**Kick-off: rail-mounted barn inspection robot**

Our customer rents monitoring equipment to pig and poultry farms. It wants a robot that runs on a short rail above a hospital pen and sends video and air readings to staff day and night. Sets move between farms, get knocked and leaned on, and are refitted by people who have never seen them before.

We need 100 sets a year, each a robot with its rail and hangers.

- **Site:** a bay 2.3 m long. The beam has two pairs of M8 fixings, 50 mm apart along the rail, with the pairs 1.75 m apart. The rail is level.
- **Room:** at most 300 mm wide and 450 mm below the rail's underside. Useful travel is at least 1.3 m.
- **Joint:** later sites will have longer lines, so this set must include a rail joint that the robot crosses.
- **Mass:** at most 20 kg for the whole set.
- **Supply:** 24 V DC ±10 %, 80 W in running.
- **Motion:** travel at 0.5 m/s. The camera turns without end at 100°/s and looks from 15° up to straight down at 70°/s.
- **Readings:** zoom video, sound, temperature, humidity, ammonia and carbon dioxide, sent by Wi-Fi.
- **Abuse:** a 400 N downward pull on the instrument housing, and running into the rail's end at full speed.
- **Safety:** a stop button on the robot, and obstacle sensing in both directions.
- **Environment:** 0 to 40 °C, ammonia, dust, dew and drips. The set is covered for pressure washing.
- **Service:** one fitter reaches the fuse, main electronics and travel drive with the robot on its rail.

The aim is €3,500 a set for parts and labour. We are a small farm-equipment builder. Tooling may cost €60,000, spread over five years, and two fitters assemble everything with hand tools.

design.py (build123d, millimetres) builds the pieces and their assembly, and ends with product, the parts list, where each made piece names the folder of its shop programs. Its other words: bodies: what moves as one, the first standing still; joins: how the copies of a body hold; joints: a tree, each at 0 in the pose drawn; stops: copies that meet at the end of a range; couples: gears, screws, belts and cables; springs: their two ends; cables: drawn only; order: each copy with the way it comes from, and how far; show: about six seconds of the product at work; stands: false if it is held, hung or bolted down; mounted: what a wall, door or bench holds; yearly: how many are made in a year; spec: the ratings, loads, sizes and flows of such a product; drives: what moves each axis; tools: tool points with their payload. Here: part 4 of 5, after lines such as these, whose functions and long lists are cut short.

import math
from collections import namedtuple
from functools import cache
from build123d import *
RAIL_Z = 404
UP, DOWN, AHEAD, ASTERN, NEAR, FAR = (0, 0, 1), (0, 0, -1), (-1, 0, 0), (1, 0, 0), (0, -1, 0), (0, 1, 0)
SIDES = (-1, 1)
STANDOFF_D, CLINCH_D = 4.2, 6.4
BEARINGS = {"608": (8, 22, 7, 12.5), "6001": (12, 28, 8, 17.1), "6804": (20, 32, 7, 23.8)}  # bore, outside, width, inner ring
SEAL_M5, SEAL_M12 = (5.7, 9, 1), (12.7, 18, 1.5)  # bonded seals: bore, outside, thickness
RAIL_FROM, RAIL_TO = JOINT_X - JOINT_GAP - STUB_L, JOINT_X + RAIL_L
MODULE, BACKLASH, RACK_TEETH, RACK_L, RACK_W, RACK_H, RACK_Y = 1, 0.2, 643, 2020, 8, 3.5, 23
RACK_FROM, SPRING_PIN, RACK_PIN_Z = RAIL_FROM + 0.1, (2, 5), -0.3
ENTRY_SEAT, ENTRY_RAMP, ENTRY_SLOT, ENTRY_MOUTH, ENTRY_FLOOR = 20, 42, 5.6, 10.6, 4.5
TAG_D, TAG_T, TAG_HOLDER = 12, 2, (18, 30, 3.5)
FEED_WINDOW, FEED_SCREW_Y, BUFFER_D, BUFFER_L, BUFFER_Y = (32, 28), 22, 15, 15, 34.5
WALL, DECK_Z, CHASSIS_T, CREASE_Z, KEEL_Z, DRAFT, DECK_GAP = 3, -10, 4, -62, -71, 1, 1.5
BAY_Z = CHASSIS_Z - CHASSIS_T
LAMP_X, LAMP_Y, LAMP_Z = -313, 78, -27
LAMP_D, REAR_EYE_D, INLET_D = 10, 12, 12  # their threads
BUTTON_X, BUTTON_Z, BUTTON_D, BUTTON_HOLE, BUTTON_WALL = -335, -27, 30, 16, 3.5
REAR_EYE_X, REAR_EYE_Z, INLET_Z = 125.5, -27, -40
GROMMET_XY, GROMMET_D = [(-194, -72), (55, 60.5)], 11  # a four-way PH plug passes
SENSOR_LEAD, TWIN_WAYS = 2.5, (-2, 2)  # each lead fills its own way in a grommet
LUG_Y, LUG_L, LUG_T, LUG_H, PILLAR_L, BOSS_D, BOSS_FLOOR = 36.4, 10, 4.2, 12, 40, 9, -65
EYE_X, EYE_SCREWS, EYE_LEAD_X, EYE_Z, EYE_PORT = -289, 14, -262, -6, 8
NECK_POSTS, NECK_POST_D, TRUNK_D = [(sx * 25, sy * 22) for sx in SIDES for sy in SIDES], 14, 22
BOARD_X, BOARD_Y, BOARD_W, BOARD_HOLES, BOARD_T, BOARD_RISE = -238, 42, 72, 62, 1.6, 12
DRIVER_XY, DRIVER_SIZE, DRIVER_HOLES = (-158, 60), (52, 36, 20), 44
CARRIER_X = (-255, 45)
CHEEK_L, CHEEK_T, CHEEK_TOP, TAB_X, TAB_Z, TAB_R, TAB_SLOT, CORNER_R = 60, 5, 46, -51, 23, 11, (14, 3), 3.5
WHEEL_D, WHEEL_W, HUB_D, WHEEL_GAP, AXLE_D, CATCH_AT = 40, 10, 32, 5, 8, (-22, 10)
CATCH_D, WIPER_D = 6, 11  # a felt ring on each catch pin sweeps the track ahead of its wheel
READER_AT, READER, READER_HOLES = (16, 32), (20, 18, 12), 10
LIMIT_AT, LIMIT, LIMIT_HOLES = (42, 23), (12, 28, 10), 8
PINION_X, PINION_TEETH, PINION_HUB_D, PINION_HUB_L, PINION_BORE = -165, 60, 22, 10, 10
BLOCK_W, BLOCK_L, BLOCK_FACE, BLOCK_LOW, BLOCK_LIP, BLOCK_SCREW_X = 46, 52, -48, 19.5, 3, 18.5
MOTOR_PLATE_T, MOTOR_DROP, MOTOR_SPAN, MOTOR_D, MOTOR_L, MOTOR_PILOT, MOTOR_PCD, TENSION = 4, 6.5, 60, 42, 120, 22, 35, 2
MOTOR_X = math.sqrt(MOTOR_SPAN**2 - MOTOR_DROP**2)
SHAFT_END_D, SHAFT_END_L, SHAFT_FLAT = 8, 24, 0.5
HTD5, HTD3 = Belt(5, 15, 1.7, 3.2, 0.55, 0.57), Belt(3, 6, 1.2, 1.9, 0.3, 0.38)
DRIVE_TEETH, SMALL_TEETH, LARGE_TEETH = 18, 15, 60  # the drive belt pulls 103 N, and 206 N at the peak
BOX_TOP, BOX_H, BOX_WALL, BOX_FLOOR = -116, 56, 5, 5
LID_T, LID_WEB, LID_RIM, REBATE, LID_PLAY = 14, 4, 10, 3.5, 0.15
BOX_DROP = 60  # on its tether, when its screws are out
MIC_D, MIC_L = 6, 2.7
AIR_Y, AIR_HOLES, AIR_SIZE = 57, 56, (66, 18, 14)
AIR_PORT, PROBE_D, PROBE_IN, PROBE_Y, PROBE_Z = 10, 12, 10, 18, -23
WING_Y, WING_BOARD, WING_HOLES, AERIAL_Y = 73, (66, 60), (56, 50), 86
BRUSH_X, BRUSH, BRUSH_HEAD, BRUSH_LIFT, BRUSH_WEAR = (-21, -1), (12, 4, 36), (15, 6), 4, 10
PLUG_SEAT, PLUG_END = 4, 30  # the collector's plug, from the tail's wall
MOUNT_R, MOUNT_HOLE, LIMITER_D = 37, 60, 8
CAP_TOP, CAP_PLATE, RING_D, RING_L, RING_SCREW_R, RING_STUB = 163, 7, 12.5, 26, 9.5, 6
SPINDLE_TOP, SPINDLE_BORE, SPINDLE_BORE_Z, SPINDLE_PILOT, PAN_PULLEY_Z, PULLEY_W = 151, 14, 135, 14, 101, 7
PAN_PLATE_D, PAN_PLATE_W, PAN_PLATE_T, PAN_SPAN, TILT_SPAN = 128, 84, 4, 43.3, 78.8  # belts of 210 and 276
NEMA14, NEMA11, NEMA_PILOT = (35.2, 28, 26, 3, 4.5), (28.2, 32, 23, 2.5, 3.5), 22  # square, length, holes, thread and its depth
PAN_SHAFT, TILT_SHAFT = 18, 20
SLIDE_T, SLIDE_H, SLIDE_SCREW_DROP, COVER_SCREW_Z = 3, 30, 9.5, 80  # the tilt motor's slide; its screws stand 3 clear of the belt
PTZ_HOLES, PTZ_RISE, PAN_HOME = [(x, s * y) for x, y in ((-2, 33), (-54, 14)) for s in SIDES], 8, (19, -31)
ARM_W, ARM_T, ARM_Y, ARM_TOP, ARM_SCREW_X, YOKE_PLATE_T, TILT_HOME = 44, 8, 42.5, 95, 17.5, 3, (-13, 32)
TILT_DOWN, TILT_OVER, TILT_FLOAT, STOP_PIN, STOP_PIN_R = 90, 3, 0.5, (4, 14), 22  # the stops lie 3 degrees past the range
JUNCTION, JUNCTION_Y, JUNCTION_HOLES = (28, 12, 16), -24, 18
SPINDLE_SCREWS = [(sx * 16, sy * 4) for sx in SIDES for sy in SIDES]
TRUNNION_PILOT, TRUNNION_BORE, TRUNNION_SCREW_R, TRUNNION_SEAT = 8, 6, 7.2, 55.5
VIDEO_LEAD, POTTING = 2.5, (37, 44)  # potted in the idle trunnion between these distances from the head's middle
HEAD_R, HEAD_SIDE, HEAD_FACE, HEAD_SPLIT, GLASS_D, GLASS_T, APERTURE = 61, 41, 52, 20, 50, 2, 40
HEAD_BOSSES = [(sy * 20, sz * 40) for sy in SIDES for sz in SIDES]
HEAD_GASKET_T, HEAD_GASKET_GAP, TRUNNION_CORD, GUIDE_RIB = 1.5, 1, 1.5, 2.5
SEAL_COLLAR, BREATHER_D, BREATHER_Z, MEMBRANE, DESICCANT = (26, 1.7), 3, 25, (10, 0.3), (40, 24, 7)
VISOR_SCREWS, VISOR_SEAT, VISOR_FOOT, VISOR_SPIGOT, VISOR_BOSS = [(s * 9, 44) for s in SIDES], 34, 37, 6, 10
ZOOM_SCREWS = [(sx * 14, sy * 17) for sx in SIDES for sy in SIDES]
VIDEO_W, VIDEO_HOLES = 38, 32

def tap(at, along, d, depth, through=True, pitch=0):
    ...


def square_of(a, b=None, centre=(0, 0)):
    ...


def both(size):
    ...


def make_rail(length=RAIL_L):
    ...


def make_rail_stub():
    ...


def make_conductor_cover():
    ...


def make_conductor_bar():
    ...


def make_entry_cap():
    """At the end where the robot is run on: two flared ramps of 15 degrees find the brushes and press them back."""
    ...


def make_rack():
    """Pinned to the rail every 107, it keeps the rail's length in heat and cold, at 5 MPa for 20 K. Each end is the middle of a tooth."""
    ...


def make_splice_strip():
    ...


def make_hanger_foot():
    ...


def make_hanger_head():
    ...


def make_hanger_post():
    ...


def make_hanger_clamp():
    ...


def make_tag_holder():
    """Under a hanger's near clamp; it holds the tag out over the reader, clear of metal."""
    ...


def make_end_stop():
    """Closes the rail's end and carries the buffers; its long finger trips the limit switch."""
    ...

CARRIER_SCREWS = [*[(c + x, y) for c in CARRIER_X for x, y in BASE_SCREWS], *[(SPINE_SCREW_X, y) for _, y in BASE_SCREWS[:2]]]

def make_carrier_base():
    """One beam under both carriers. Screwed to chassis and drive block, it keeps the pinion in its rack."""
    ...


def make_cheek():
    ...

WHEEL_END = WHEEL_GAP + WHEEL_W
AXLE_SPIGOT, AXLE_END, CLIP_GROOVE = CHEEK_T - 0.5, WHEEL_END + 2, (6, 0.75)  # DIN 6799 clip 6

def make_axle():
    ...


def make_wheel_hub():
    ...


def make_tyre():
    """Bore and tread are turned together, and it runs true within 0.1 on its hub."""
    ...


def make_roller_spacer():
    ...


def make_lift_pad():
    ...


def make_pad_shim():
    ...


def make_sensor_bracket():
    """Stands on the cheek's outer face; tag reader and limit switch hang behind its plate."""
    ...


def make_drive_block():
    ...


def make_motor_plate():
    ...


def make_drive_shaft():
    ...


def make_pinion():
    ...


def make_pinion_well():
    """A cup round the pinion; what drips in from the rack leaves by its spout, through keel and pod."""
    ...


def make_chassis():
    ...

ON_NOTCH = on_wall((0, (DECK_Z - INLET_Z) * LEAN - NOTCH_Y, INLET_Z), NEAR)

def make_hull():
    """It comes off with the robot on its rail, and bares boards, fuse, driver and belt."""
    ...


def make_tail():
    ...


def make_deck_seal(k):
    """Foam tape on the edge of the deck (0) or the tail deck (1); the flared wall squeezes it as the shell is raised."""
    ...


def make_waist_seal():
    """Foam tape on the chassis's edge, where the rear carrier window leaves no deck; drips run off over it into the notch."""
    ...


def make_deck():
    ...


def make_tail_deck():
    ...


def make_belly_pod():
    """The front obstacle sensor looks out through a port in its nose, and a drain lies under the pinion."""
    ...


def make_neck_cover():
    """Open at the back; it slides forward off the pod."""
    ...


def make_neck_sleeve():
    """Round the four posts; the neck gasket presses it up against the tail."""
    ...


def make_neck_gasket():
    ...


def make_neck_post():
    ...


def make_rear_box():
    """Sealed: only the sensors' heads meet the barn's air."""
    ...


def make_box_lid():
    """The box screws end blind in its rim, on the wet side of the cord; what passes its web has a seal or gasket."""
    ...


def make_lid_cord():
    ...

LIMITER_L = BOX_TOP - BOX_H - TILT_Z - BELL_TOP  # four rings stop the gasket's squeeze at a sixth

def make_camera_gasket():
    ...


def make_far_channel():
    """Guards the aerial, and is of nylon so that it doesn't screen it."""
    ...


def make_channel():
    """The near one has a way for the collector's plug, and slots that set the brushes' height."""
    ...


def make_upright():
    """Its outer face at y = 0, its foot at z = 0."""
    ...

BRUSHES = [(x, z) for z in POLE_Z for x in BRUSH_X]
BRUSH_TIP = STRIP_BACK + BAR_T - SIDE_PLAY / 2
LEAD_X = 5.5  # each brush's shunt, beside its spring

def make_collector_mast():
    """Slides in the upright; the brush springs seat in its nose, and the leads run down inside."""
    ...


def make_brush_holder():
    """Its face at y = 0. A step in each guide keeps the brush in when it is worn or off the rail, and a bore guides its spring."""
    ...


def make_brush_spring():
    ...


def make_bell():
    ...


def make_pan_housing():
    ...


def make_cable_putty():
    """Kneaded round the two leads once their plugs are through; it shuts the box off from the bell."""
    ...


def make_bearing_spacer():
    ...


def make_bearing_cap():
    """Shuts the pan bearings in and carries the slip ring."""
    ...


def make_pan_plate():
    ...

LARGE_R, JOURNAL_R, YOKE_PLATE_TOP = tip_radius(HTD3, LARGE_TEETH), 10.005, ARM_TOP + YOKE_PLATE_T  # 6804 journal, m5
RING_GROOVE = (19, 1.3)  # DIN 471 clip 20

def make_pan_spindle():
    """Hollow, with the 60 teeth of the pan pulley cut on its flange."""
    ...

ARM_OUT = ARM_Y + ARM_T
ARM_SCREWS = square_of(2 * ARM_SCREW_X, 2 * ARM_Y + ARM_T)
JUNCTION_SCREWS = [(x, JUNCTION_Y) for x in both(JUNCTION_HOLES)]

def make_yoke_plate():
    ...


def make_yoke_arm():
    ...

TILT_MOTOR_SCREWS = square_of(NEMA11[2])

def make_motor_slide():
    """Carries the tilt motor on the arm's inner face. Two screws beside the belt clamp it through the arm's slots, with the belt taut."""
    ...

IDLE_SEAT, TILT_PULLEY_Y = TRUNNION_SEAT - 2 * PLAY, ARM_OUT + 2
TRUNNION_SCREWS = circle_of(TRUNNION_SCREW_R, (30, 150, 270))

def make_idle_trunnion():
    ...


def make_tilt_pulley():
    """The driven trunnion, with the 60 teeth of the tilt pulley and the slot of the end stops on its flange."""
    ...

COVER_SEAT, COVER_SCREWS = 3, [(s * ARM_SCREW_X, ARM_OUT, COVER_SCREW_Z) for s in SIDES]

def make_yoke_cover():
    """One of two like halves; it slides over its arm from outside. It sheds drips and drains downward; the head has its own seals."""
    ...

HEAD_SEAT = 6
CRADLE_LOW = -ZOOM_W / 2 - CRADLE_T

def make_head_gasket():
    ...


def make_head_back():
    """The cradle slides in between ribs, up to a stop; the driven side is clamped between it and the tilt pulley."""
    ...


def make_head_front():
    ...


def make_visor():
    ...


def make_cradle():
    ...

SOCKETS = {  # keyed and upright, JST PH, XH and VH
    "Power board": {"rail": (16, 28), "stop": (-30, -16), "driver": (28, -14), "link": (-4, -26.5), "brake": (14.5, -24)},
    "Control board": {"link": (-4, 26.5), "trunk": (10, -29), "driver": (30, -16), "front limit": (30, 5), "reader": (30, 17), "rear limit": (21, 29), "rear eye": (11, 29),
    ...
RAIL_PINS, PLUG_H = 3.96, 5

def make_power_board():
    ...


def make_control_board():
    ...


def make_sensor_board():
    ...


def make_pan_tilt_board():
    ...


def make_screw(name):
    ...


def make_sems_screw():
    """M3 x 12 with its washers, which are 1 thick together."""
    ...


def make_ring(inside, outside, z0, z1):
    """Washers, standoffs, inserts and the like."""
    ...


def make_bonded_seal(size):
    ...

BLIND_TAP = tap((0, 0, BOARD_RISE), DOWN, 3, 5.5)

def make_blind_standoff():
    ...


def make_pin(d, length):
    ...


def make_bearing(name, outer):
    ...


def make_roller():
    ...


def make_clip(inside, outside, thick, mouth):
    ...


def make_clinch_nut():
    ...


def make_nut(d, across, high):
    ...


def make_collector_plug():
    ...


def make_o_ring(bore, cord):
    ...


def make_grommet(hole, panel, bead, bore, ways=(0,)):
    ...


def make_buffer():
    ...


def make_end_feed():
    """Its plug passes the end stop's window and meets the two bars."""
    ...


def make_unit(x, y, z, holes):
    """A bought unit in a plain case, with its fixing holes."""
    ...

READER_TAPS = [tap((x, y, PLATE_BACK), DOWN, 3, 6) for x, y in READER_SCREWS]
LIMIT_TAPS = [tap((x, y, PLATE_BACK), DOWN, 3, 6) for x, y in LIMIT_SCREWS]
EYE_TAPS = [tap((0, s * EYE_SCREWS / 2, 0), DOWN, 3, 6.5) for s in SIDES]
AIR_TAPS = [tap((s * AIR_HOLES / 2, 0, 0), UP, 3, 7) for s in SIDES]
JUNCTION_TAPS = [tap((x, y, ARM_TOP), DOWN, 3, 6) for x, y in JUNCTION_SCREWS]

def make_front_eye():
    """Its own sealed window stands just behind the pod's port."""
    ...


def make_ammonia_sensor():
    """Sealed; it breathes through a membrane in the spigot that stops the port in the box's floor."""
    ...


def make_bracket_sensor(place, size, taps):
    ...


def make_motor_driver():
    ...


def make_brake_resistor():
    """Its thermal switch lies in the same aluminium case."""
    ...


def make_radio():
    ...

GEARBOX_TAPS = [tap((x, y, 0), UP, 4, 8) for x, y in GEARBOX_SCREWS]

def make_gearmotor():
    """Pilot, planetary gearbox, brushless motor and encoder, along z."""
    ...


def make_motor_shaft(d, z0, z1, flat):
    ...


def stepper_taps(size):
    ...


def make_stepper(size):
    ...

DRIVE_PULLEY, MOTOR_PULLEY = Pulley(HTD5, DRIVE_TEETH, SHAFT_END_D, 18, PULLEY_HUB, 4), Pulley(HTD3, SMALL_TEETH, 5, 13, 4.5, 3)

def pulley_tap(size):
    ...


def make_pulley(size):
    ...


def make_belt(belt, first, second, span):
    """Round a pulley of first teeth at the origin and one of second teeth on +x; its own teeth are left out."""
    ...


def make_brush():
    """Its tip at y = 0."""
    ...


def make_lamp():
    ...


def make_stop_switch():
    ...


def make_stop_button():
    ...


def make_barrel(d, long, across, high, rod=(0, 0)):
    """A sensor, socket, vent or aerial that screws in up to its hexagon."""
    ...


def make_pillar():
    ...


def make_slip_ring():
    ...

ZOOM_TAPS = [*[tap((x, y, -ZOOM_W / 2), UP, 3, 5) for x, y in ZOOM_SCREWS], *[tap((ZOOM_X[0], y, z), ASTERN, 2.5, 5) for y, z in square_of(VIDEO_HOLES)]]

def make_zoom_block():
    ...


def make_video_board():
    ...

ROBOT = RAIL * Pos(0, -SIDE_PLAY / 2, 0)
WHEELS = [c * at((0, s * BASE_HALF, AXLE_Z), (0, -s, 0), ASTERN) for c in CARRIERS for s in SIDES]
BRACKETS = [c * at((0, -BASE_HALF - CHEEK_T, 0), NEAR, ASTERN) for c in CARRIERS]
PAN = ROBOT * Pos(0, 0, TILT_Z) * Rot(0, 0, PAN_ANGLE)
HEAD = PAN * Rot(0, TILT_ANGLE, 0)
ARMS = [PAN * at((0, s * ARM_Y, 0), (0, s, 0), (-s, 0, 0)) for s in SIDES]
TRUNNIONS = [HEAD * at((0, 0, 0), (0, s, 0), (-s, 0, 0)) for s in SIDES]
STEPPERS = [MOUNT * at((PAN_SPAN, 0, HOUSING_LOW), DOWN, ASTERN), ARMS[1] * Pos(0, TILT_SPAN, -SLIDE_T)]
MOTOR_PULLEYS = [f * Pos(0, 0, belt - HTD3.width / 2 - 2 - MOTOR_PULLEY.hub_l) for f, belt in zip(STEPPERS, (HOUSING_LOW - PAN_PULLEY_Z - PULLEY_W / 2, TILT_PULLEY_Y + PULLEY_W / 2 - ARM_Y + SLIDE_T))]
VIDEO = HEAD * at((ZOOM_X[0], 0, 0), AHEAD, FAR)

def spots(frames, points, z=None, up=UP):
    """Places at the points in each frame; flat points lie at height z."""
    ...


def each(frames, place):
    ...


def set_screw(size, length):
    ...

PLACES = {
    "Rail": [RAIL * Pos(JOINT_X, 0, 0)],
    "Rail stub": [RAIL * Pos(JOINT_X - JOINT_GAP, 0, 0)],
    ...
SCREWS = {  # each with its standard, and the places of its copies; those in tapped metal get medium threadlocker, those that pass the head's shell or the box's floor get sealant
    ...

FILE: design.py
    "Tilt motor screw": ("ISO10642 M2.5x6", spots(STEPPERS[1], TILT_MOTOR_SCREWS, SLIDE_T)),
    "Stepper set screw": ("ISO4026 M3x4", each(MOTOR_PULLEYS, set_screw(MOTOR_PULLEY, 4))),
    "Spindle screw": ("ISO7380 M3x8", spots(PAN, SPINDLE_SCREWS, ARM_TOP, DOWN)),
    "Arm screw": ("ISO10642 M3x10", spots(PAN, ARM_SCREWS, YOKE_PLATE_TOP)),
    "Junction screw": ("ISO7380 M3x8", spots(PAN, JUNCTION_SCREWS, YOKE_PLATE_TOP)),
    "Trunnion screw": ("ISO4762 M2.5x20", spots(TRUNNIONS[0], TRUNNION_SCREWS, IDLE_SEAT) + spots(TRUNNIONS[1], TRUNNION_SCREWS, TRUNNION_SEAT)),
    "Yoke cover screw": ("ISO4762 M3x10", spots(ARMS, [(s * ARM_SCREW_X, COVER_SCREW_Z) for s in SIDES], ARM_T + COVER_SEAT)),
    "Zoom screw": ("ISO7380 M3x6", spots(HEAD, ZOOM_SCREWS, CRADLE_LOW, DOWN)),
    "Video screw": ("ISO4762 M2.5x8", spots(VIDEO, square_of(VIDEO_HOLES), 4.5)),
    "Head screw": ("TAPPING 2.9x13", spots(HEAD, [(HEAD_SPLIT - HEAD_SEAT, y, z) for y, z in HEAD_BOSSES], up=AHEAD)),
    "Visor screw": ("TAPPING 2.9x13", spots(HEAD, [(VISOR_SEAT, y, z) for y, z in VISOR_SCREWS], up=AHEAD)),
}
PLACES.update({name: places for name, (_, places) in SCREWS.items()})


def placed(name, piece):
    return [place * piece for place in PLACES[name]]


def screws(name):
    return placed(name, make_screw(SCREWS[name][0]))


if __name__ == "__main__":
    assembly = Compound(children=[
        *placed("Rail", make_rail()),  # Rail
        *placed("Rail stub", make_rail_stub()),  # Rail stub
        *placed("Splice strip", make_splice_strip()),  # Splice strip
        *placed("Rack", make_rack()),  # Rack
        *placed("Rack pin", make_pin(*SPRING_PIN)),  # Rack pin
        *placed("Conductor cover", make_conductor_cover()),  # Conductor cover
        *placed("Conductor bar", make_conductor_bar()),  # Conductor bar
        *placed("Cover pin", make_pin(*SPRING_PIN)),  # Cover pin
        *placed("Entry cap", make_entry_cap()),  # Entry cap
        *placed("Hanger foot", make_hanger_foot()),  # Hanger foot
        *placed("Hanger post", make_hanger_post()),  # Hanger post
        *placed("Hanger head", make_hanger_head()),  # Hanger head
        *placed("Hanger clamp", make_hanger_clamp()),  # Hanger clamp
        *placed("Tag holder", make_tag_holder()),  # Tag holder
        *placed("Position tag", make_ring(0, TAG_D, 0, TAG_T)),  # Position tag
        *placed("End stop", make_end_stop()),  # End stop
        *placed("Buffer", make_buffer()),  # Buffer
        *placed("End feed", make_end_feed()),  # End feed
        *placed("Carrier base", make_carrier_base()),  # Carrier base
        *placed("Pad shim", make_pad_shim()),  # Pad shim
        *placed("Lift pad", make_lift_pad()),  # Lift pad
        *placed("Cheek", make_cheek()),  # Cheek
        *placed("Catch pin", make_pin(CATCH_D, CHEEK_T + WHEEL_END)),  # Catch pin
        *placed("Track wiper", make_ring(CATCH_D + 0.05, WIPER_D, WHEEL_GAP, WHEEL_END)),  # Track wiper
        *placed("Axle", make_axle()),  # Axle
        *placed("Axle washer", make_ring(5.3, 15, 0, 1.2)),  # Axle washer
        *placed("Axle clip", make_clip(CLIP_GROOVE[0], 12, 0.7, 5.2)),  # Axle clip
        *placed("Wheel hub", make_wheel_hub()),  # Wheel hub
        *placed("Tyre", make_tyre()),  # Tyre
        *placed("Wheel bearing inner", make_bearing("608", False)),  # Wheel bearing inner
        *placed("Wheel bearing outer", make_bearing("608", True)),  # Wheel bearing outer
        *placed("Roller spacer", make_roller_spacer()),  # Roller spacer
        *placed("Roller inner ring", make_ring(5, 8.4, 0, 5)),  # Roller inner ring
        *placed("Guide roller", make_roller()),  # Guide roller
        *placed("Sensor bracket", make_sensor_bracket()),  # Sensor bracket
        *placed("Tag reader", make_bracket_sensor(READER_AT, READER, READER_TAPS)),  # Tag reader
        *placed("Limit switch", make_bracket_sensor(LIMIT_AT, LIMIT, LIMIT_TAPS)),  # Limit switch
        *placed("Drive block", make_drive_block()),  # Drive block
        *placed("Motor plate", make_motor_plate()),  # Motor plate
        *placed("Drive shaft", make_drive_shaft()),  # Drive shaft
        *placed("Shaft bearing inner", make_bearing("6001", False)),  # Shaft bearing inner
        *placed("Shaft bearing outer", make_bearing("6001", True)),  # Shaft bearing outer
        *placed("Pinion", make_pinion()),  # Pinion
        *placed("Pinion well", make_pinion_well()),  # Pinion well
        *placed("Gearmotor", make_gearmotor()),  # Gearmotor
        *placed("Gearmotor shaft", make_motor_shaft(SHAFT_END_D, -SHAFT_END_L, 18, (-SHAFT_END_L, -4))),  # Gearmotor shaft
        *placed("Drive pulley", make_pulley(DRIVE_PULLEY)),  # Drive pulley
        *placed("Drive belt", make_belt(HTD5, DRIVE_TEETH, DRIVE_TEETH, MOTOR_SPAN)),  # Drive belt
        *placed("Chassis", make_chassis()),  # Chassis
        *placed("Dowel", make_pin(4, 10)),  # Dowel
        *placed("Clinch nut", make_clinch_nut()),  # Clinch nut
        *placed("Standoff", make_ring(3, STANDOFF_D, 0, BOARD_RISE)),  # Standoff
        *placed("Power board", make_power_board()),  # Power board
        *placed("Control board", make_control_board()),  # Control board
        *placed("Motor driver", make_motor_driver()),  # Motor driver
        *placed("Brake resistor", make_brake_resistor()),  # Brake resistor
        *placed("Deck", make_deck()),  # Deck
        *placed("Tail deck", make_tail_deck()),  # Tail deck
        *placed("Deck seal", make_deck_seal(0)),  # Deck seal
        *placed("Tail seal", make_deck_seal(1)),  # Tail seal
        *placed("Waist seal", make_waist_seal()),  # Waist seal
        *placed("Twin grommet", make_grommet(GROMMET_D, WALL + CHASSIS_T, 1.2, SENSOR_LEAD, TWIN_WAYS)),  # Twin grommet
        *placed("Grommet", make_grommet(GROMMET_D, WALL + CHASSIS_T, 1.2, SENSOR_LEAD)),  # Grommet
        *placed("Lamp", make_lamp()),  # Lamp
        *placed("Lamp nut", make_nut(LAMP_D, 12, 2.5)),  # Lamp nut
        *placed("Stop switch", make_stop_switch()),  # Stop switch
        *placed("Stop button", make_stop_button()),  # Stop button
        *placed("Button nut", make_nut(BUTTON_HOLE, 19, 3)),  # Button nut
        *placed("Rear obstacle sensor", make_barrel(REAR_EYE_D, 22, 14, 2)),  # Rear obstacle sensor
        *placed("Sensor nut", make_nut(REAR_EYE_D, 14, 3)),  # Sensor nut
        *placed("Collector socket", make_barrel(INLET_D, 8, 15, PLUG_SEAT, (INLET_D, 8))),  # Collector socket
        *placed("Collector plug", make_collector_plug()),  # Collector plug
        *placed("Socket nut", make_nut(INLET_D, 15, 5)),  # Socket nut
        *placed("Hull", make_hull()),  # Hull
        *placed("Tail", make_tail()),  # Tail
        *placed("Pillar insert", make_ring(4, 5, -6, 0)),  # Pillar insert
        *placed("Pillar", make_pillar()),  # Pillar
        *placed("Lug insert", make_ring(3, 4, -4, 0)),  # Lug insert
        *placed("Front obstacle sensor", make_front_eye()),  # Front obstacle sensor
        *placed("Belly pod", make_belly_pod()),  # Belly pod
        *placed("Neck cover", make_neck_cover()),  # Neck cover
        *placed("Neck sleeve", make_neck_sleeve()),  # Neck sleeve
        *placed("Neck post", make_neck_post()),  # Neck post
        *placed("Neck gasket", make_neck_gasket()),  # Neck gasket
        *placed("Box lid", make_box_lid()),  # Box lid
        *placed("Lid cord", make_lid_cord()),  # Lid cord
        *placed("Blind standoff", make_blind_standoff()),  # Blind standoff
        *placed("Foot seal", make_bonded_seal(SEAL_M5)),  # Foot seal
        *placed("Port seal", make_bonded_seal(SEAL_M12)),  # Port seal
        *placed("Trunk grommet", make_grommet(TRUNK_D, LID_WEB, 0.8, 6)),  # Trunk grommet
        *placed("Rear box", make_rear_box()),  # Rear box
        *placed("Sensor board", make_sensor_board()),  # Sensor board
        *placed("Radio", make_radio()),  # Radio
        *placed("Climate probe", make_barrel(PROBE_D, PROBE_IN, 16, 5, (12, 45))),  # Climate probe
        *placed("Vent plug", make_barrel(PROBE_D, PROBE_IN, 16, 5)),  # Vent plug
        *placed("Aerial", make_barrel(12, 6, 15, 8, (10, 76))),  # Aerial
        *placed("Carbon dioxide sensor", make_barrel(PROBE_D, PROBE_IN, 16, 5, (20, 26))),  # Carbon dioxide sensor
        *placed("Ammonia sensor", make_ammonia_sensor()),  # Ammonia sensor
        *placed("Microphone", make_ring(0, MIC_D, 0, MIC_L)),  # Microphone
        *placed("Channel", make_channel()),  # Channel
        *placed("Far channel", make_far_channel()),  # Far channel
        *placed("Foot insert", make_ring(5, 6, -6, 0)),  # Foot insert
        *placed("Upright", make_upright()),  # Upright
        *placed("Collector mast", make_collector_mast()),  # Collector mast
        *placed("Mast insert", make_ring(5, 6, -6, 0)),  # Mast insert
        *placed("Brush holder", make_brush_holder()),  # Brush holder
        *placed("Brush", make_brush()),  # Brush
        *placed("Brush spring", make_brush_spring()),  # Brush spring
        *placed("Camera gasket", make_camera_gasket()),  # Camera gasket
        *placed("Gasket limiter", make_ring(5.3, LIMITER_D, 0, LIMITER_L)),  # Gasket limiter
        *placed("Bell", make_bell()),  # Bell
        *placed("Pan housing", make_pan_housing()),  # Pan housing
        *placed("Cable putty", make_cable_putty()),  # Cable putty
        *placed("Bearing spacer", make_bearing_spacer()),  # Bearing spacer
        *placed("Bearing cap", make_bearing_cap()),  # Bearing cap
        *placed("Pan bearing inner", make_bearing("6804", False)),  # Pan bearing inner
        *placed("Pan bearing outer", make_bearing("6804", True)),  # Pan bearing outer
        *placed("Slip ring", make_slip_ring()),  # Slip ring
        *placed("Slip ring rotor", make_ring(0, RING_STUB, SPINDLE_BORE_Z - 7, CAP_TOP - RING_L + 14)),  # Slip ring rotor
        *placed("Pan plate", make_pan_plate()),  # Pan plate
        *placed("Short standoff", make_ring(3, STANDOFF_D, 0, PTZ_RISE)),  # Short standoff
        *placed("Pan tilt board", make_pan_tilt_board()),  # Pan tilt board
        *placed("Pan home switch", make_barrel(5, 17, 7, 3)),  # Pan home switch
        *placed("Pan motor", make_stepper(NEMA14)),  # Pan motor
        *placed("Pan motor shaft", make_motor_shaft(5, 4 - NEMA14[1], PAN_SHAFT, (2.5, PAN_SHAFT))),  # Pan motor shaft
        *placed("Tilt motor", make_stepper(NEMA11)),  # Tilt motor
        *placed("Tilt motor shaft", make_motor_shaft(5, 4 - NEMA11[1], TILT_SHAFT, (2.5, TILT_SHAFT))),  # Tilt motor shaft
        *placed("Motor slide", make_motor_slide()),  # Motor slide
        *placed("Tension screw", make_sems_screw()),  # Tension screw
        *placed("Motor pulley", make_pulley(MOTOR_PULLEY)),  # Motor pulley
        *placed("Pan belt", make_belt(HTD3, LARGE_TEETH, SMALL_TEETH, PAN_SPAN)),  # Pan belt
        *placed("Pan spindle", make_pan_spindle()),  # Pan spindle
        *placed("Spindle clip", make_clip(RING_GROOVE[0], 24, 1.2, 3)),  # Spindle clip
        *placed("Yoke plate", make_yoke_plate()),  # Yoke plate
        *placed("Yoke junction", make_unit(both(JUNCTION[0]), [JUNCTION_Y + y for y in both(JUNCTION[1])], (ARM_TOP - JUNCTION[2], ARM_TOP), JUNCTION_TAPS)),  # Yoke junction
        *placed("Home magnet", make_ring(0, 6, 0, 3)),  # Home magnet
        *placed("Yoke arm", make_yoke_arm()),  # Yoke arm
        *placed("Tilt bearing inner", make_bearing("6804", False)),  # Tilt bearing inner
        *placed("Tilt bearing outer", make_bearing("6804", True)),  # Tilt bearing outer
        *placed("Tilt stop pin", make_pin(*STOP_PIN)),  # Tilt stop pin
        *placed("Tilt home switch", make_barrel(5, ARM_T, 7, 3)),  # Tilt home switch
        *placed("Tilt belt", make_belt(HTD3, LARGE_TEETH, SMALL_TEETH, TILT_SPAN)),  # Tilt belt
        *placed("Yoke cover", make_yoke_cover()),  # Yoke cover
        *placed("Idle trunnion", make_idle_trunnion()),  # Idle trunnion
        *placed("Lead potting", make_ring(VIDEO_LEAD, TRUNNION_BORE, *POTTING)),  # Lead potting
        *placed("Tilt pulley", make_tilt_pulley()),  # Tilt pulley
        *placed("Head back", make_head_back()),  # Head back
        *placed("Trunnion seal", make_o_ring(BEARINGS["6804"][0], TRUNNION_CORD)),  # Trunnion seal
        *placed("Head membrane", make_ring(0, MEMBRANE[0], 0, MEMBRANE[1])),  # Head membrane
        *placed("Head gasket", make_head_gasket()),  # Head gasket
        *placed("Head front", make_head_front()),  # Head front
        *placed("Visor", make_visor()),  # Visor
        *placed("Window", make_ring(0, GLASS_D, 0, GLASS_T)),  # Window
        *placed("Cradle", make_cradle()),  # Cradle
        *placed("Desiccant", make_unit(both(DESICCANT[0]), both(DESICCANT[1]), (0, DESICCANT[2]), [])),  # Desiccant
        *placed("Zoom block", make_zoom_block()),  # Zoom block
        *placed("Video board", make_video_board()),  # Video board
        *screws("Splice screw"),  # Splice screw
        *screws("Clamp screw"),  # Clamp screw
        *screws("End screw"),  # End screw
        *screws("Feed screw"),  # Feed screw
        *screws("Entry screw"),  # Entry screw
        *screws("Pad screw"),  # Pad screw
        *screws("Roller screw"),  # Roller screw
        *screws("Axle screw"),  # Axle screw
        *screws("Cheek screw"),  # Cheek screw
        *screws("Sensor screw"),  # Sensor screw
        *screws("Bracket screw"),  # Bracket screw
        *screws("Carrier screw"),  # Carrier screw
        *screws("Plate screw"),  # Plate screw
        *screws("Gearmotor screw"),  # Gearmotor screw
        *screws("Pulley set screw"),  # Pulley set screw
        *screws("Pinion set screw"),  # Pinion set screw
        *screws("Block screw"),  # Block screw
        *screws("Well screw"),  # Well screw
        *screws("Post screw"),  # Post screw
        *screws("Driver screw"),  # Driver screw
        *screws("Resistor screw"),  # Resistor screw
        *screws("Board screw"),  # Board screw
        *screws("Shell screw"),  # Shell screw
        *screws("Waist screw"),  # Waist screw
        *screws("Eye screw"),  # Eye screw
        *screws("Pod screw"),  # Pod screw
        *screws("Foot screw"),  # Foot screw
        *screws("Mast screw"),  # Mast screw
        *screws("Holder screw"),  # Holder screw
        *screws("Box screw"),  # Box screw
        *screws("Air sensor screw"),  # Air sensor screw
        *screws("Camera screw"),  # Camera screw
        *screws("Bell screw"),  # Bell screw
        *screws("Cap screw"),  # Cap screw
        *screws("Slip ring screw"),  # Slip ring screw
        *screws("Pan plate screw"),  # Pan plate screw
        *screws("Pan motor screw"),  # Pan motor screw
        *screws("Tilt motor screw"),  # Tilt motor screw
        *screws("Stepper set screw"),  # Stepper set screw
        *screws("Spindle screw"),  # Spindle screw
        *screws("Arm screw"),  # Arm screw
        *screws("Junction screw"),  # Junction screw
        *screws("Trunnion screw"),  # Trunnion screw
        *screws("Yoke cover screw"),  # Yoke cover screw
        *screws("Zoom screw"),  # Zoom screw
        *screws("Video screw"),  # Video screw
        *screws("Head screw"),  # Head screw
        *screws("Visor screw"),  # Visor screw
    ])


# ======== The product
def copies(*pieces):
    return [f"{name}-{k + 1}" for name in pieces for k in range(len(PLACES[name]))]


def point(frame, p=(0, 0, 0)):
    return [round(v, 3) for v in (frame * Pos(*p)).position]


def way(frame, v=UP):
    return [round(a, 6) for a in ((frame * Pos(*v)).position - frame.position).normalized()]


def put(name, travel, which=None, side=UP, also=()):
    """Steps that bring copies in from a side of their own frame; copies that come the same way share a step."""
    steps = {}
    for k in range(len(PLACES[name])) if which is None else which:
        key = (tuple(round(v, 3) for v in way(PLACES[name][k], side)), k if also else 0)
        step = steps.setdefault(key, {"put": [], "from": way(PLACES[name][k], side), "travel": travel})
        step["put"] += [f"{n}-{k + 1}" for n in (name, *also)]
    return list(steps.values())


def group(name, first, steps, coming, travel):
    """Built aside on its first copy, then brought in."""
    return [{"group": name, "steps": [{"put": [first]}, *steps]}, {"put": ["@" + name], "from": list(coming), "travel": travel}]


def wound(name):
    return [{"put": copies(name), "in_place": "wound"}]


def poured(name):
    return [{"put": copies(name), "in_place": "poured"}]


def female(taps):
    return [{"male": False, "d": b.d, "pitch": b.pitch, "from": list(b.at), "to": list(Vector(b.at) + Vector(b.along) * b.depth)} for b in taps]


def male(d, pitch, long):
    return [{"male": True, "d": d, "pitch": pitch, "from": [0, 0, 0], "to": [0, 0, -long]}]


def made(name, material, finish, **more):
    return {name: {"folder": name.lower().replace(" ", "_"), "material": material, "finish": finish, **more}}


def bought(name, finish, grams, **more):
    return {"bought": name, "finish": finish, "grams": grams, **more}


ALU, SHEET, PROFILE, STEEL, STAINLESS = "aluminium 6061-T6", "aluminium 5052-H32", "aluminium 6063-T6", "mild steel S235", "stainless steel 303"
WHITE, BLACK, BRIGHT = "white paint", "black plastic", "aluminium"
MADE = [
    ("Rail", PROFILE, BRIGHT), ("Rail stub", PROFILE, BRIGHT), ("Splice strip", "stainless steel 304", "stainless steel"), ("Rack", "acetal (POM)", BLACK),
    ("Conductor cover", "PVC", "#e0202c plastic"), ("Conductor bar", "copper", "copper"), ("Hanger foot", STEEL, "zinc steel"), ("Hanger post", STEEL, "zinc steel"),
    ("Hanger head", STEEL, "zinc steel"), ("Hanger clamp", PROFILE, BRIGHT), ("End stop", STEEL, "zinc steel"), ("Entry cap", "PA12", BLACK), ("Tag holder", "PA12", "grey plastic"),
    ("Carrier base", "stainless steel 304", "stainless steel"), ("Lift pad", "acetal (POM)", "white plastic"), ("Cheek", ALU, BRIGHT), ("Axle", "stainless steel 17-4 PH", "stainless steel"), ("Wheel hub", ALU, BRIGHT),
    ("Pad shim", "stainless steel 304", "stainless steel"), ("Tyre", "TPU", "#303030 plastic"), ("Roller spacer", STAINLESS, "stainless steel"), ("Sensor bracket", "PA12", BLACK),
    ("Drive block", ALU, BRIGHT), ("Motor plate", SHEET, BRIGHT), ("Drive shaft", STAINLESS, "stainless steel"), ("Pinion", STAINLESS, "stainless steel"), ("Pinion well", "PA12", BLACK),
    ("Chassis", SHEET, BRIGHT), ("Deck", "ABS", "white plastic"), ("Tail deck", "ABS", "white plastic"), ("Hull", "ABS", "white plastic"), ("Tail", "ABS", "white plastic"),
    ("Belly pod", "ABS", "#14142a plastic"), ("Neck cover", "PA12", WHITE), ("Neck sleeve", "PA12", WHITE),
    ("Neck post", ALU, BRIGHT), ("Neck gasket", "foam", "black rubber"), ("Box lid", ALU, WHITE), ("Rear box", "aluminium A356", WHITE),
    ("Channel", SHEET, WHITE), ("Far channel", "PA12", WHITE), ("Upright", SHEET, "black paint"), ("Collector mast", "PA12", BLACK), ("Brush holder", "PA12", BLACK), ("Brush spring", "stainless steel 304", "stainless steel"),
    ("Camera gasket", "rubber EPDM", "black rubber"), ("Bell", SHEET, WHITE), ("Pan housing", ALU, BRIGHT), ("Bearing spacer", ALU, BRIGHT), ("Bearing cap", ALU, BRIGHT),
    ("Pan plate", SHEET, BRIGHT), ("Pan spindle", ALU, BRIGHT), ("Yoke plate", SHEET, BRIGHT), ("Yoke arm", ALU, "black paint"), ("Yoke cover", "ABS", BLACK),
    ("Motor slide", "stainless steel 304", "stainless steel"), ("Idle trunnion", ALU, BRIGHT), ("Tilt pulley", ALU, BRIGHT), ("Head back", "PA12", "black paint"), ("Head front", "PA12", "black paint"), ("Head gasket", "foam", "black rubber"),
    ("Visor", "PA12", WHITE), ("Cradle", SHEET, BRIGHT),
    *[(name, "FR4", "green plastic") for name in ("Power board", "Control board", "Sensor board", "Pan tilt board")],
]
GEARMOTOR = "brushless motor 24 V 40 W 3000 rpm with 16:1 planetary gearbox and encoder"
PAN_MOTOR, TILT_MOTOR = "stepper motor NEMA 14, 1.8 deg, 0.8 A, 0.12 N m", "stepper motor NEMA 11, 1.8 deg, 0.67 A, 0.07 N m"
ROLLER, SLIP_RING, STOP = "polyurethane roller on bearing 625, 5 x 22 x 7", "capsule slip ring, 12 ways, 2 A", "emergency stop switch, 16 mm, mushroom 30, 1 NC, 24 V 3 A"
BOUGHT = {
    "Position tag": bought("RFID tag 125 kHz, 12 x 2, self-adhesive", BLACK, 1),
    **{name: bought("spring pin ISO 8752 2 x 5, stainless", "stainless steel", 0.1) for name in ("Rack pin", "Cover pin")},
    "Buffer": bought("rubber buffer 15 x 15 with stud M4", "black rubber", 5, threads=male(4, 0.7, 6)),
    "End feed": bought("conductor end feed, 2 sprung poles, 24 V, with 8 A fuse", BLACK, 30),
    "Catch pin": {"bought": "ISO2338 6x20"},
    "Track wiper": bought("polyester felt ring 6 x 11 x 10", "grey rubber", 0.2, material="felt"),
    "Dowel": {"bought": "ISO2338 4x10"},
    "Tilt stop pin": {"bought": "ISO2338 4x14"},
    "Axle washer": bought("wide washer ISO 7093, 5.3 x 15 x 1.2", "stainless steel", 1.5),
    "Axle clip": {"bought": "DIN6799 6"},
    **{f"{name} bearing {ring}": {"bought": "BEARING " + size} for name, size in (("Wheel", "608"), ("Shaft", "6001"), ("Pan", "6804"), ("Tilt", "6804")) for ring in ("inner", "outer")},
    "Roller inner ring": bought(ROLLER, "steel", 1.5),
    "Guide roller": bought(ROLLER, BLACK, 5),
    "Tag reader": bought("RFID reader 125 kHz, 5 V 0.3 W, serial", BLACK, 15, threads=female(READER_TAPS)),
    "Limit switch": bought("inductive limit switch, PNP NC, reach 4 mm, 24 V 10 mA", BLACK, 12, threads=female(LIMIT_TAPS)),
    "Gearmotor": bought(GEARMOTOR, "black paint", 930, threads=female(GEARBOX_TAPS)),
    "Gearmotor shaft": bought(GEARMOTOR, "steel", 16),
    "Drive pulley": bought("timing pulley HTD 18-5M-15, bore 8", BRIGHT, 30, threads=female(pulley_tap(DRIVE_PULLEY))),
    "Drive belt": bought("timing belt HTD 210-5M-15", "black rubber", 12),
    "Clinch nut": {"bought": "CLINCH M5"},
    "Standoff": {"bought": "STANDOFF M3x12"},
    "Blind standoff": bought("blind self-clinching standoff M3 x 12, stainless", "stainless steel", 1, threads=female([BLIND_TAP])),
    "Short standoff": {"bought": "STANDOFF M3x8"},
    "Motor driver": bought("brushless motor driver 24 V 5 A, RS-485, with two limit inputs", "black paint", 70),
    "Brake resistor": bought("braking resistor 8.2 ohm 50 W, aluminium-housed, with thermal switch 70 C NC and lead", BRIGHT, 40),
    "Grommet": bought("slit rubber grommet for a hole of 11 and a cable of 2.5", "black rubber", 1),
    "Twin grommet": bought("slit rubber grommet for a hole of 11 and two cables of 2.5", "black rubber", 1),
    "Waist seal": bought("closed-cell foam sealing tape 4 x 2, self-adhesive", "black rubber", 0.1, material="foam"),
    "Foot seal": bought("self-centring bonded seal M5, 5.7 x 9 x 1, stainless with EPDM lip", "stainless steel", 0.3),
    "Port seal": bought("self-centring bonded seal M12, 12.7 x 18 x 1.5, stainless with EPDM lip", "stainless steel", 1.2),
    **{name: bought("closed-cell foam sealing tape 3 x 2, self-adhesive", "black rubber", grams, material="foam") for name, grams in (("Deck seal", 0.7), ("Tail seal", 0.3))},
    "Lid cord": bought("EPDM sealing cord 2, joined to a ring", "black rubber", 2.5, material="rubber EPDM"),
    "Trunnion seal": {"bought": "ORING 20x1.5"},
    "Cable putty": bought("cable sealing putty", "black rubber", 1.5, material="rubber"),
    "Lead potting": bought("thixotropic polyurethane potting compound", "black rubber", 0.2, material="rubber"),
    "Head membrane": bought("self-adhesive PTFE membrane vent 10", "white plastic", 0.05),
    "Desiccant": bought("silica gel sachet 5 g, self-adhesive", "white plastic", 5),
    "Trunk grommet": bought("slit rubber grommet for a hole of 22 and a cable of 6", "black rubber", 3),
    "Lamp": bought("blue LED lamp M10, 24 V 0.5 W", "#3a3cff plastic", 8, threads=male(LAMP_D, 1, 16)),
    "Lamp nut": bought("panel nut M10x1", "chrome", 1, threads=female([tap((0, 0, 0), UP, LAMP_D, 2.5, pitch=1)])),
    "Stop switch": bought(STOP, BLACK, 20, threads=male(BUTTON_HOLE, 1, 12)),
    "Stop button": bought(STOP, "red plastic", 8),
    "Button nut": bought("panel nut M16x1", "chrome", 3, threads=female([tap((0, 0, 0), UP, BUTTON_HOLE, 3, pitch=1)])),
    "Rear obstacle sensor": bought("infrared obstacle sensor M12, 5 V 0.1 W", BLACK, 12, threads=male(REAR_EYE_D, 1, 22)),
    "Sensor nut": bought("panel nut M12x1", "chrome", 1.5, threads=female([tap((0, 0, 0), UP, REAR_EYE_D, 3, pitch=1)])),
    "Front obstacle sensor": bought("infrared time-of-flight obstacle sensor, sealed, 5 V 0.1 W", BLACK, 5, threads=female(EYE_TAPS)),
    "Collector socket": bought("panel socket M12, 4 poles of 4 A, with leads", "chrome", 14, threads=male(INLET_D, 1.5, 8) + [{"male": True, "d": INLET_D, "pitch": 1, "from": [0, 0, PLUG_SEAT + 8], "to": [0, 0, PLUG_SEAT]}]),
    "Collector plug": bought("cable plug M12, 4 poles of 4 A", BLACK, 12, threads=female([tap((0, 0, PLUG_SEAT), UP, INLET_D, 9, pitch=1)])),
    "Socket nut": bought("lock nut M12x1.5", BLACK, 1, threads=female([tap((0, 0, 0), UP, INLET_D, 5, pitch=1.5)])),
    "Pillar insert": {"bought": "INSERT M4x6"},
    "Pillar": bought("stainless hexagon spacer M4 x 40, male and female", "stainless steel", 13, threads=male(4, 0.7, 6) + female([tap((0, 0, PILLAR_L), DOWN, 4, 9)])),
    "Lug insert": {"bought": "INSERT M3x4"},
    "Mast insert": {"bought": "INSERT M5x6"},
    "Foot insert": {"bought": "INSERT M5x6"},
    "Radio": bought("Wi-Fi bridge module with Ethernet and RS-485, 12 V 2 W", "green plastic", 45),
    "Vent plug": bought("membrane vent plug M12x1.5", BLACK, 2, threads=male(PROBE_D, 1.5, PROBE_IN)),

    "Climate probe": bought("temperature and humidity probe M12x1.5, plastic stem, sintered cap, 5 V 1 mA", "grey plastic", 10, threads=male(PROBE_D, 1.5, PROBE_IN)),
    "Gasket limiter": bought("spacer ring 5.3 x 8 x 2.5", "stainless steel", 0.6),
    "Aerial": bought("Wi-Fi stub aerial M12x1.5", BLACK, 20, threads=male(12, 1.5, 6)),
    "Carbon dioxide sensor": bought("NDIR carbon dioxide probe M12x1.5, membrane cap, 5 V 0.3 W", "grey plastic", 25, threads=male(PROBE_D, 1.5, PROBE_IN)),
    "Ammonia sensor": bought("electrochemical ammonia sensor, sealed, with membrane, 5 V 0.05 W", "grey plastic", 25, threads=female(AIR_TAPS)),
    "Microphone": bought("electret microphone 6 x 2.7 with lead, 5 V 0.5 mA", BRIGHT, 0.5),
    "Brush": bought("copper-graphite brush 4 x 12 with shunt, 5 A", "#6b4a3a plastic", 8),
    "Slip ring": bought(SLIP_RING, BLACK, 8),
    "Slip ring rotor": bought(SLIP_RING, BLACK, 2),
    "Yoke junction": bought("connector block, 12 ways of 1 A, JST SH", "white plastic", 5, threads=female(JUNCTION_TAPS)),
    "Pan home switch": bought("Hall switch M5 x 17, 5 V 5 mA", "chrome", 3, threads=male(5, 0.5, 17)),
    "Tilt home switch": bought("Hall switch M5 x 8, 5 V 5 mA", "chrome", 2, threads=male(5, 0.5, ARM_T)),
    "Home magnet": {"bought": "MAGNET 6x3"},
    "Pan motor": bought(PAN_MOTOR, "black paint", 134, threads=female(stepper_taps(NEMA14))),
    "Pan motor shaft": bought(PAN_MOTOR, "steel", 6),
    "Tilt motor": bought(TILT_MOTOR, "black paint", 103, threads=female(stepper_taps(NEMA11))),
    "Tilt motor shaft": bought(TILT_MOTOR, "steel", 7),
    "Tension screw": bought("button head screw M3 x 12 with captive washers", "stainless steel", 1, threads=male(3, 0.5, 11)),
    "Motor pulley": bought("timing pulley HTD 15-3M-06, bore 5", BRIGHT, 5, threads=female(pulley_tap(MOTOR_PULLEY))),
    "Pan belt": bought("timing belt HTD 210-3M-06", "black rubber", 3),
    "Tilt belt": bought("timing belt HTD 276-3M-06", "black rubber", 4),
    "Spindle clip": bought("circlip DIN 471 20 x 1.2", "stainless steel", 1.3),
    "Window": bought("glass window 50 x 2", "clear", 10, material="glass"),
    "Zoom block": bought("zoom camera block 20x, 12 V 3 W", BLACK, 240, threads=female(ZOOM_TAPS)),
    "Video board": bought("network video module 38 x 38, 12 V 2 W", "green plastic", 15),
    **{name: {"bought": standard, "finish": "stainless steel"} for name, (standard, _) in SCREWS.items()},
}


def wheel_steps(k):
    n, inward = k + 1, way(WHEELS[k])
    wheel = group(f"wheel {n}", f"Wheel hub-{n}", [*put("Tyre", 15, [k]), *put("Wheel bearing outer", 15, [k], also=["Wheel bearing inner"])], inward, 20)
    cheek = [*put("Catch pin", 25, [k]), *put("Track wiper", 15, [k]), *put("Axle", 10, [k]), *put("Axle washer", 10, [k]), *put("Axle screw", 15, [k]), *wheel, *put("Axle clip", 12, [k], AHEAD)]
    return [*group(f"cheek {n}", f"Cheek-{n}", cheek, [-v for v in inward], 30), *put("Cheek screw", 15, [2 * k, 2 * k + 1])]


def carrier_steps(c):
    pair, four = [2 * c, 2 * c + 1], range(4 * c, 4 * c + 4)
    sensors = [*put("Limit switch", 25, [c], DOWN), *put("Sensor screw", 12, [k + 2 for k in pair])]
    if c == 0:
        sensors += [*put("Tag reader", 25, [0], DOWN), *put("Sensor screw", 12, pair)]
    return [*put("Pad shim", 10, [c]), *put("Lift pad", 10, [c]), *put("Pad screw", 15, pair), *put("Roller spacer", 10, four), *put("Guide roller", 10, four, also=["Roller inner ring"]), *put("Roller screw", 20, four),
            *wheel_steps(pair[0]), *wheel_steps(pair[1]), *group(f"sensors {c + 1}", f"Sensor bracket-{c + 1}", sensors, way(BRACKETS[c]), 20), *put("Bracket screw", 30, pair)]


def trunnion_steps(name, k):
    """The bearing is pressed on by its inner ring; then the pair slides into the arm."""
    return group(name.lower(), name + "-1", put("Tilt bearing outer", 20, [k], DOWN, ["Tilt bearing inner"]), way(ARMS[k]), 22)


def stepper_steps(name, k, screw, mount=()):
    return [{"group": name.lower(), "steps": [{"put": copies(name, name + " shaft")}, *mount, *put("Motor pulley", 20, [k]), *put("Stepper set screw", 8, [k])]},
            {"put": ["@" + name.lower()], "from": way(STEPPERS[k], DOWN), "travel": 25}, *put(screw, 15)]


DRIVE_STEPS = [
    *group("shaft", "Drive shaft-1", [*put("Shaft bearing outer", 35, [0], DOWN, ["Shaft bearing inner"]), *put("Shaft bearing outer", 40, [1], UP, ["Shaft bearing inner"])], NEAR, 80),
    *put("Motor plate", 30, side=DOWN), *put("Plate screw", 15), *put("Gearmotor", 30, also=["Gearmotor shaft"]), *put("Gearmotor screw", 15),
    *put("Drive pulley", 25), *put("Pulley set screw", 10), *put("Pinion", 25), *put("Pinion set screw", 12),
    *wound("Drive belt")]  # it goes on together with its two flanged pulleys, and the motor's slots tension it
COLLECTOR_STEPS = group("mast", "Collector mast-1", [*put("Mast insert", 10), *put("Brush spring", 20),
                                                     *group("brushes", "Brush holder-1", put("Brush", 40, side=NEAR), FAR, 20), *put("Holder screw", 40)], UP, 50)
HEAD_STEPS = [
    *put("Home magnet", 8, [1]), *put("Trunnion seal", 8),
    {"put": ["Head membrane-1"], "path": [[5 * v for v in way(HEAD, NEAR)], [35 * v for v in way(HEAD, ASTERN)]]},
    # The video lead is plugged before the optics go in, as its socket then lies behind the zoom block; its free end rides in beside the block.
    *group("optics", "Cradle-1", [*put("Zoom block", 45), *put("Zoom screw", 10), *put("Desiccant", 8), *put("Video board", 10), *put("Video screw", 12)], way(HEAD, ASTERN), 75)]
ARM_STEPS = [  # with the head still open: the video lead's free end is led out through cradle and idle trunnion, and potted last, from outside
    *group("idle arm", "Yoke arm-1", [*put("Tilt home switch", 12), *trunnion_steps("Idle trunnion", 0)], way(ARMS[0]), 20),
    *group("driven arm", "Yoke arm-2", [*put("Tilt stop pin", 16), *stepper_steps("Tilt motor", 1, "Tension screw", [*put("Motor slide", 25), *put("Tilt motor screw", 10)]),
                                        *trunnion_steps("Tilt pulley", 1)], way(ARMS[1]), 40),
    *put("Trunnion screw", 28), *poured("Lead potting"), *wound("Tilt belt")]
FACE_STEPS = [
    *put("Head gasket", 35), *group("face", "Head front-1", [*put("Window", 10), *put("Visor", 35, side=ASTERN), *put("Visor screw", 20)], way(HEAD, ASTERN), 35), *put("Head screw", 70)]
YOKE_STEPS = [
    *put("Home magnet", 8, [0]), *put("Yoke junction", 10, side=DOWN), *put("Junction screw", 12), *put("Pan spindle", 10), *put("Spindle screw", 12),
    *group("head", "Head back-1", [*HEAD_STEPS, *ARM_STEPS, *FACE_STEPS], DOWN, 30), *put("Arm screw", 15)]
CAMERA_STEPS = [
    *group("pan drive", "Pan plate-1", [*put("Short standoff", 12, side=DOWN), *put("Pan home switch", 20), *stepper_steps("Pan motor", 0, "Pan motor screw"), *put("Pan tilt board", 10), *put("Board screw", 10, range(16, 20))], DOWN, 35),
    *put("Pan plate screw", 15), *put("Pan bearing outer", 50, [0], also=["Pan bearing inner"]), *put("Bearing spacer", 45), *put("Pan bearing outer", 30, [1], also=["Pan bearing inner"]),
    # The belt is looped on the motor's pulley first, and the spindle rises through it. To change it, the yoke comes off by its four spindle screws; no bond is broken.
    *wound("Pan belt"), *group("yoke", "Yoke plate-1", YOKE_STEPS, DOWN, 55), {"put": ["Spindle clip-1"], "in_place": "opened"},
    *put("Bearing cap", 25), *put("Cap screw", 15), *put("Slip ring", 42, also=["Slip ring rotor"]), *put("Slip ring screw", 12), *poured("Cable putty"),
    *put("Yoke cover", 70, side=FAR), *put("Yoke cover screw", 35), *put("Bell", 100), *put("Bell screw", 12)]
BOX_STEPS = [
    *put("Microphone", 10), *put("Port seal", 5, range(3)), *put("Vent plug", 15), *put("Climate probe", 15), *put("Carbon dioxide sensor", 15), *put("Ammonia sensor", 55), *put("Air sensor screw", 15),
    *put("Camera gasket", 10, side=DOWN), *put("Gasket limiter", 8),
    *group("camera", "Pan housing-1", CAMERA_STEPS, DOWN, 15), *put("Camera screw", 60)]
HULL_STEPS = [
    *put("Pillar insert", 10, range(4)), *put("Pillar", 10, range(4)), *put("Lug insert", 8), *put("Front obstacle sensor", 10, side=DOWN), *put("Eye screw", 12),
    *put("Lamp", 20), *put("Lamp nut", 16), *put("Stop switch", 35, also=["Stop button"]), *put("Button nut", 30)]
TAIL_STEPS = [*put("Rear obstacle sensor", 25), *put("Sensor nut", 22), *put("Collector socket", 12), *put("Socket nut", 8), *put("Pillar insert", 10, range(4, 8)), *put("Pillar", 10, range(4, 8))]
CHASSIS_NUTS = len(CARRIER_SCREWS)
ROBOT_STEPS = [
    *put("Clinch nut", 8, range(CHASSIS_NUTS)), *put("Standoff", 15, side=DOWN), *put("Dowel", 12), *put("Neck post", 10, side=DOWN), *put("Post screw", 20, range(4)),
    *put("Deck", 15), *put("Tail deck", 15), *wound("Deck seal"), *wound("Tail seal"), *wound("Waist seal"), *put("Twin grommet", 12), *put("Grommet", 12),
    *group("carriers", "Carrier base-1", [*carrier_steps(0), *carrier_steps(1)], UP, 25), *put("Carrier screw", 20),
    *group("drive", "Drive block-1", DRIVE_STEPS, DOWN, 35), *put("Block screw", 25), *put("Pinion well", 55, side=DOWN), *put("Well screw", 10),
    *put("Motor driver", 10), *put("Driver screw", 22), *put("Brake resistor", 10), *put("Resistor screw", 18), *put("Power board", 10), *put("Control board", 10), *put("Board screw", 10, range(8)),
    *group("tail", "Tail-1", TAIL_STEPS, DOWN, 110), *put("Waist screw", 25), *put("Shell screw", 15, [4, 5]),
    *put("Neck sleeve", 50, side=DOWN), *put("Neck gasket", 10, side=DOWN),
    *group("lid", "Box lid-1", [*put("Blind standoff", 15, side=DOWN), *put("Trunk grommet", 10), *wound("Lid cord")], DOWN, 10), *put("Post screw", 25, range(4, 8)),
    *group("near channel", "Channel-1", put("Clinch nut", 8, [CHASSIS_NUTS, CHASSIS_NUTS + 1]), NEAR, 85), *group("far channel", "Far channel-1", put("Foot insert", 8), FAR, 85),
    *put("Foot seal", 12), *put("Foot screw", 20), *put("Port seal", 5, [3]), *put("Aerial", 110), *put("Sensor board", 10), *put("Radio", 10), *put("Board screw", 10, range(8, 16)),
    *group("box", "Rear box-1", BOX_STEPS, DOWN, BOX_DROP), *put("Box screw", 15),  # its leads are plugged while it hangs on its tether
    # What comes off for service goes on last: the collector, on its plug, for the brushes; the hull for boards, fuse and belt.
    *put("Collector plug", 15), *group("collector", "Upright-1", COLLECTOR_STEPS, NEAR, 125), *put("Mast screw", 15),
    {"group": "hull", "steps": [{"put": ["Hull-1"]}, *HULL_STEPS]}, {"put": ["@hull"], "path": [[0, 0, -40], [-20, 0, 0], [0, 0, -25], [-300, 0, 0]]}, *put("Shell screw", 15, range(4)),
    *put("Belly pod", 20, side=DOWN), {"put": ["Neck cover-1"], "path": [[-20, 0, 0], [0, 0, -25], [-300, 0, 0]]}, *put("Pod screw", 15)]
ORDER = [
    {"put": ["Rail-1"]}, *put("Rail stub", 10, side=AHEAD), *put("Splice strip", 10, side=DOWN), *put("Splice screw", 10),
    *[step for k in range(2) for step in group(f"hanger {k + 1}", f"Hanger foot-{k + 1}", [*put("Hanger post", 10, [k]), *put("Hanger head", 10, [k])], UP, 10)],
    *put("Hanger clamp", 15, side=FAR), *put("Clamp screw", 20), *put("Tag holder", 8, side=DOWN), *put("Position tag", 5),
    *put("Conductor cover", RAIL_TO - RAIL_FROM + 10, side=ASTERN), *put("Conductor bar", RAIL_TO - RAIL_FROM + 10, side=ASTERN),
    *put("Cover pin", 15), *put("Entry cap", 25, side=ASTERN), *put("Entry screw", 20),
    # The feed end is closed first, so that the robot can't roll off it.
    *group("end 1", "End stop-1", [*put("Buffer", 10, [0, 1]), *put("End feed", 10, side=AHEAD), *put("Feed screw", 25)], AHEAD, 160), *put("End screw", 30, [0, 1]),
    # These steps shift pieces without turning them, so the rack comes in with the robot; on site it is pinned first, and the pinion rolls along it.
    *group("robot", "Chassis-1", [*ROBOT_STEPS, {"put": ["Rack-1"], "path": [[0, 0, 2.2], [RACK_L, 0, 0]]}], ASTERN, RACK_L + 10 + ENTRY_RAMP),
    {"put": copies("Rack pin"), "path": [[0, 0, 7], [0, 45, 0]]},
    *group("end 2", "End stop-2", put("Buffer", 10, [2, 3]), ASTERN, 210), *put("End screw", 30, [2, 3])]


def members(steps):
    return [c for s in steps for c in (members(s["steps"]) if "group" in s else s["put"]) if c[0] != "@"]


MOVING = {
    **{f"wheel {n}": [f"{p}-{n}" for p in ("Wheel hub", "Tyre", "Wheel bearing outer")] for n in range(1, 5)},
    **{f"roller {n}": [f"Guide roller-{n}"] for n in range(1, 9)},
    **{f"brush {n}": [f"Brush-{n}"] for n in range(1, 5)},
    "pinion": [*copies("Drive shaft", "Pinion", "Pinion set screw", "Shaft bearing inner"), "Drive pulley-1", "Pulley set screw-1"],
    "gearmotor output": ["Gearmotor shaft-1", "Drive pulley-2", "Pulley set screw-2"],
    "pan rotor": ["Pan motor shaft-1", "Motor pulley-1", "Stepper set screw-1"],
    "tilt rotor": ["Tilt motor shaft-1", "Motor pulley-2", "Stepper set screw-2"],
    "head": ["Head back-1", *members(HEAD_STEPS + FACE_STEPS), *copies("Idle trunnion", "Lead potting", "Tilt pulley", "Trunnion screw", "Tilt bearing inner")],
}


def rest(names):
    return [c for c in names if not any(c in body for body in MOVING.values())]


MOVING["yoke"] = rest(["Yoke plate-1", *members(YOKE_STEPS), *copies("Spindle clip", "Pan bearing inner", "Slip ring rotor", "Yoke cover", "Yoke cover screw")])
MOVING["carriage"] = rest(["Chassis-1", *members(ROBOT_STEPS)])


def hinge(name, on, frame, axis, moves=None, **more):
    return {"name": name, "type": "hinge", "on": on, "moves": moves or name, "at": point(frame), "axis": axis, **more}


def pairs(first, second, kind, offset=0):
    return [[a, f"{second}-{k + 1 + offset}", kind] for k, a in enumerate(copies(first))]


TRAVEL = [round(RAIL_FROM + BUFFER_L - (CARRIER_X[0] + TAB_X - TAB_R), 1), round(RAIL_TO - BUFFER_L - (CARRIER_X[1] - TAB_X + TAB_R), 1)]


def run(frame, *points):
    return [Vector(point(frame, p)) for p in points]


def plug(board, name, level, aside=0):
    """From inside a socket straight away from its board, to a height below the rail."""
    x, y = SOCKETS[board][name]
    start, = run(PLACES[board][0], (x + aside, y, BOARD_T + PLUG_H))
    return [start, Vector(start.X, start.Y, RAIL_Z + level)]


def socket(*words):
    return plug(*words)[::-1]


def cable(d, corners, bodies=("carriage",), finish="black rubber"):
    """Straight from corner to corner, each rounded to 3.4 d. The last of the bodies carries all further corners."""
    legs = [(b - a).normalized() for a, b in zip(corners, corners[1:])]
    body = lambda k: bodies[min(k, len(bodies) - 1)]
    stations = [(body(0), corners[0], legs[0])]
    for k, (before, after) in enumerate(zip(legs, legs[1:]), 1):
        half, r = math.radians(before.get_angle(after)) / 2, 3.4 * d
        stations += [(body(k), corners[k] - before * r * math.tan(half), before),
                     (body(k), corners[k] + (after - before).normalized() * r * (1 / math.cos(half) - 1), (before + after).normalized()),
                     (body(k), corners[k] + after * r * math.tan(half), after)]
    stations.append((body(len(legs)), corners[-1], legs[-1]))
    apart = [s for s, following in zip(stations, stations[1:]) if (s[1] - following[1]).length > 0.3 or s is stations[0]] + stations[-1:]
    return {"d": d, "finish": finish, "through": [[name, [round(v, 2) for v in p], [round(v, 4) for v in heading]] for name, p, heading in apart]}


def brush_leads(k):
    """The four run side by side: in a loop down the mast to its plug, and from the socket round the gearmotor."""
    (x, z), shift = BRUSHES[k], Vector([(-1, 1, 1), (1, 1, -1), (-1, -1, -1), (1, -1, 1)][k])
    beside = lambda *points: [p + shift for p in run(ROBOT, *points)]
    wall, finish = ON_NOTCH.position.Y, "red rubber" if k > 1 else "black rubber"
    start = run(ROBOT, (x + LEAD_X, -BRUSH_TIP - BRUSH[2], z), (x + LEAD_X, 4 * shift.Y - MAST_LANE + 2, z))
    loop = beside(*[(a, -MAST_LANE, b) for a, b in ((12, -15), (12, -90), (-22, -90), (-22, INLET_Z), (0, INLET_Z))], (0, wall - PLUG_END + 1, INLET_Z))
    inside = beside((0, wall + 7, INLET_Z), (0, -9, INLET_Z), (-CROSS_LANE, -9, INLET_Z), (-CROSS_LANE, -SIDE_LANE, -48))
    end = socket("Power board", "rail", -48 + shift.Z, (k - 1.5) * RAIL_PINS)
    return [cable(1.8, start + loop, (f"brush {k + 1}", "carriage"), finish), cable(1.8, [*inside, Vector(end[0].X, inside[-1].Y, end[0].Z), *end], finish=finish)]


# Where the cables run, all of it
MAST_LANE, CROSS_LANE, SIDE_LANE, KEEL_LANE, TAIL_LANE, BRAKE_LANE = 84, 74.5, 83, -64, -59, -30
(FORE_X, FORE_Y), (AFT_X, AFT_Y) = GROMMET_XY
READER_WAY, LIMIT_WAY = [FORE_X + x for x in TWIN_WAYS]
MOTOR_END, JUNCTION_Z = (PINION_X + MOTOR_X, BLOCK_FACE + MOTOR_L), TILT_SPAN + 3
JUNCTION_IN, JUNCTION_OUT = JUNCTION_Y + JUNCTION[1] / 2, JUNCTION_Y - JUNCTION[1] / 2
DRIVER_LOW, AIR_TOP, RADIO_Z, RADIO_Y = BAY_Z - DRIVER_SIZE[2], BOX_TOP - BOX_H + BOX_FLOOR + AIR_SIZE[2], BOX_TOP - BOARD_RISE - 6, WING_Y - 20
RING_TOP, ROTOR_END, ARM_LANE = CAP_TOP + 2, SPINDLE_BORE_Z - 7, -ARM_OUT - 11.5
CABLES = [
    *[lead for k in range(4) for lead in brush_leads(k)],
    # The hull's four leads have loops, so that it can be lowered 65 and unplugged.
    cable(3, run(ROBOT, (BUTTON_X + 31, 0, BUTTON_Z), (-291, 0, BUTTON_Z), (-291, 38, -31), (-291, 38, -52), (-291, -26, -52)) + socket("Power board", "stop", -52)),
    cable(2.5, run(ROBOT, (LAMP_X + 16, LAMP_Y, LAMP_Z), (-287, LAMP_Y, LAMP_Z), (-284, 72, -50), (-244, 75, -54), (-244, 55, -54)) + socket("Control board", "far lamp", -54)),
    cable(2.5, run(ROBOT, (LAMP_X + 16, -LAMP_Y, LAMP_Z), (-287, -LAMP_Y, LAMP_Z), (-273, -66, -57)) + socket("Control board", "near lamp", -57)),
    cable(2, run(ROBOT, (EYE_X + 5, 0, KEEL_Z + EYE_Z), (EYE_LEAD_X, 0, KEEL_Z + EYE_Z), (EYE_LEAD_X, 0, -62), (EYE_LEAD_X, -48, -62), (-245, -48, -62)) + socket("Control board", "front eye", -62)),
    cable(4.5, plug("Power board", "link", -48) + socket("Control board", "link", -48)),
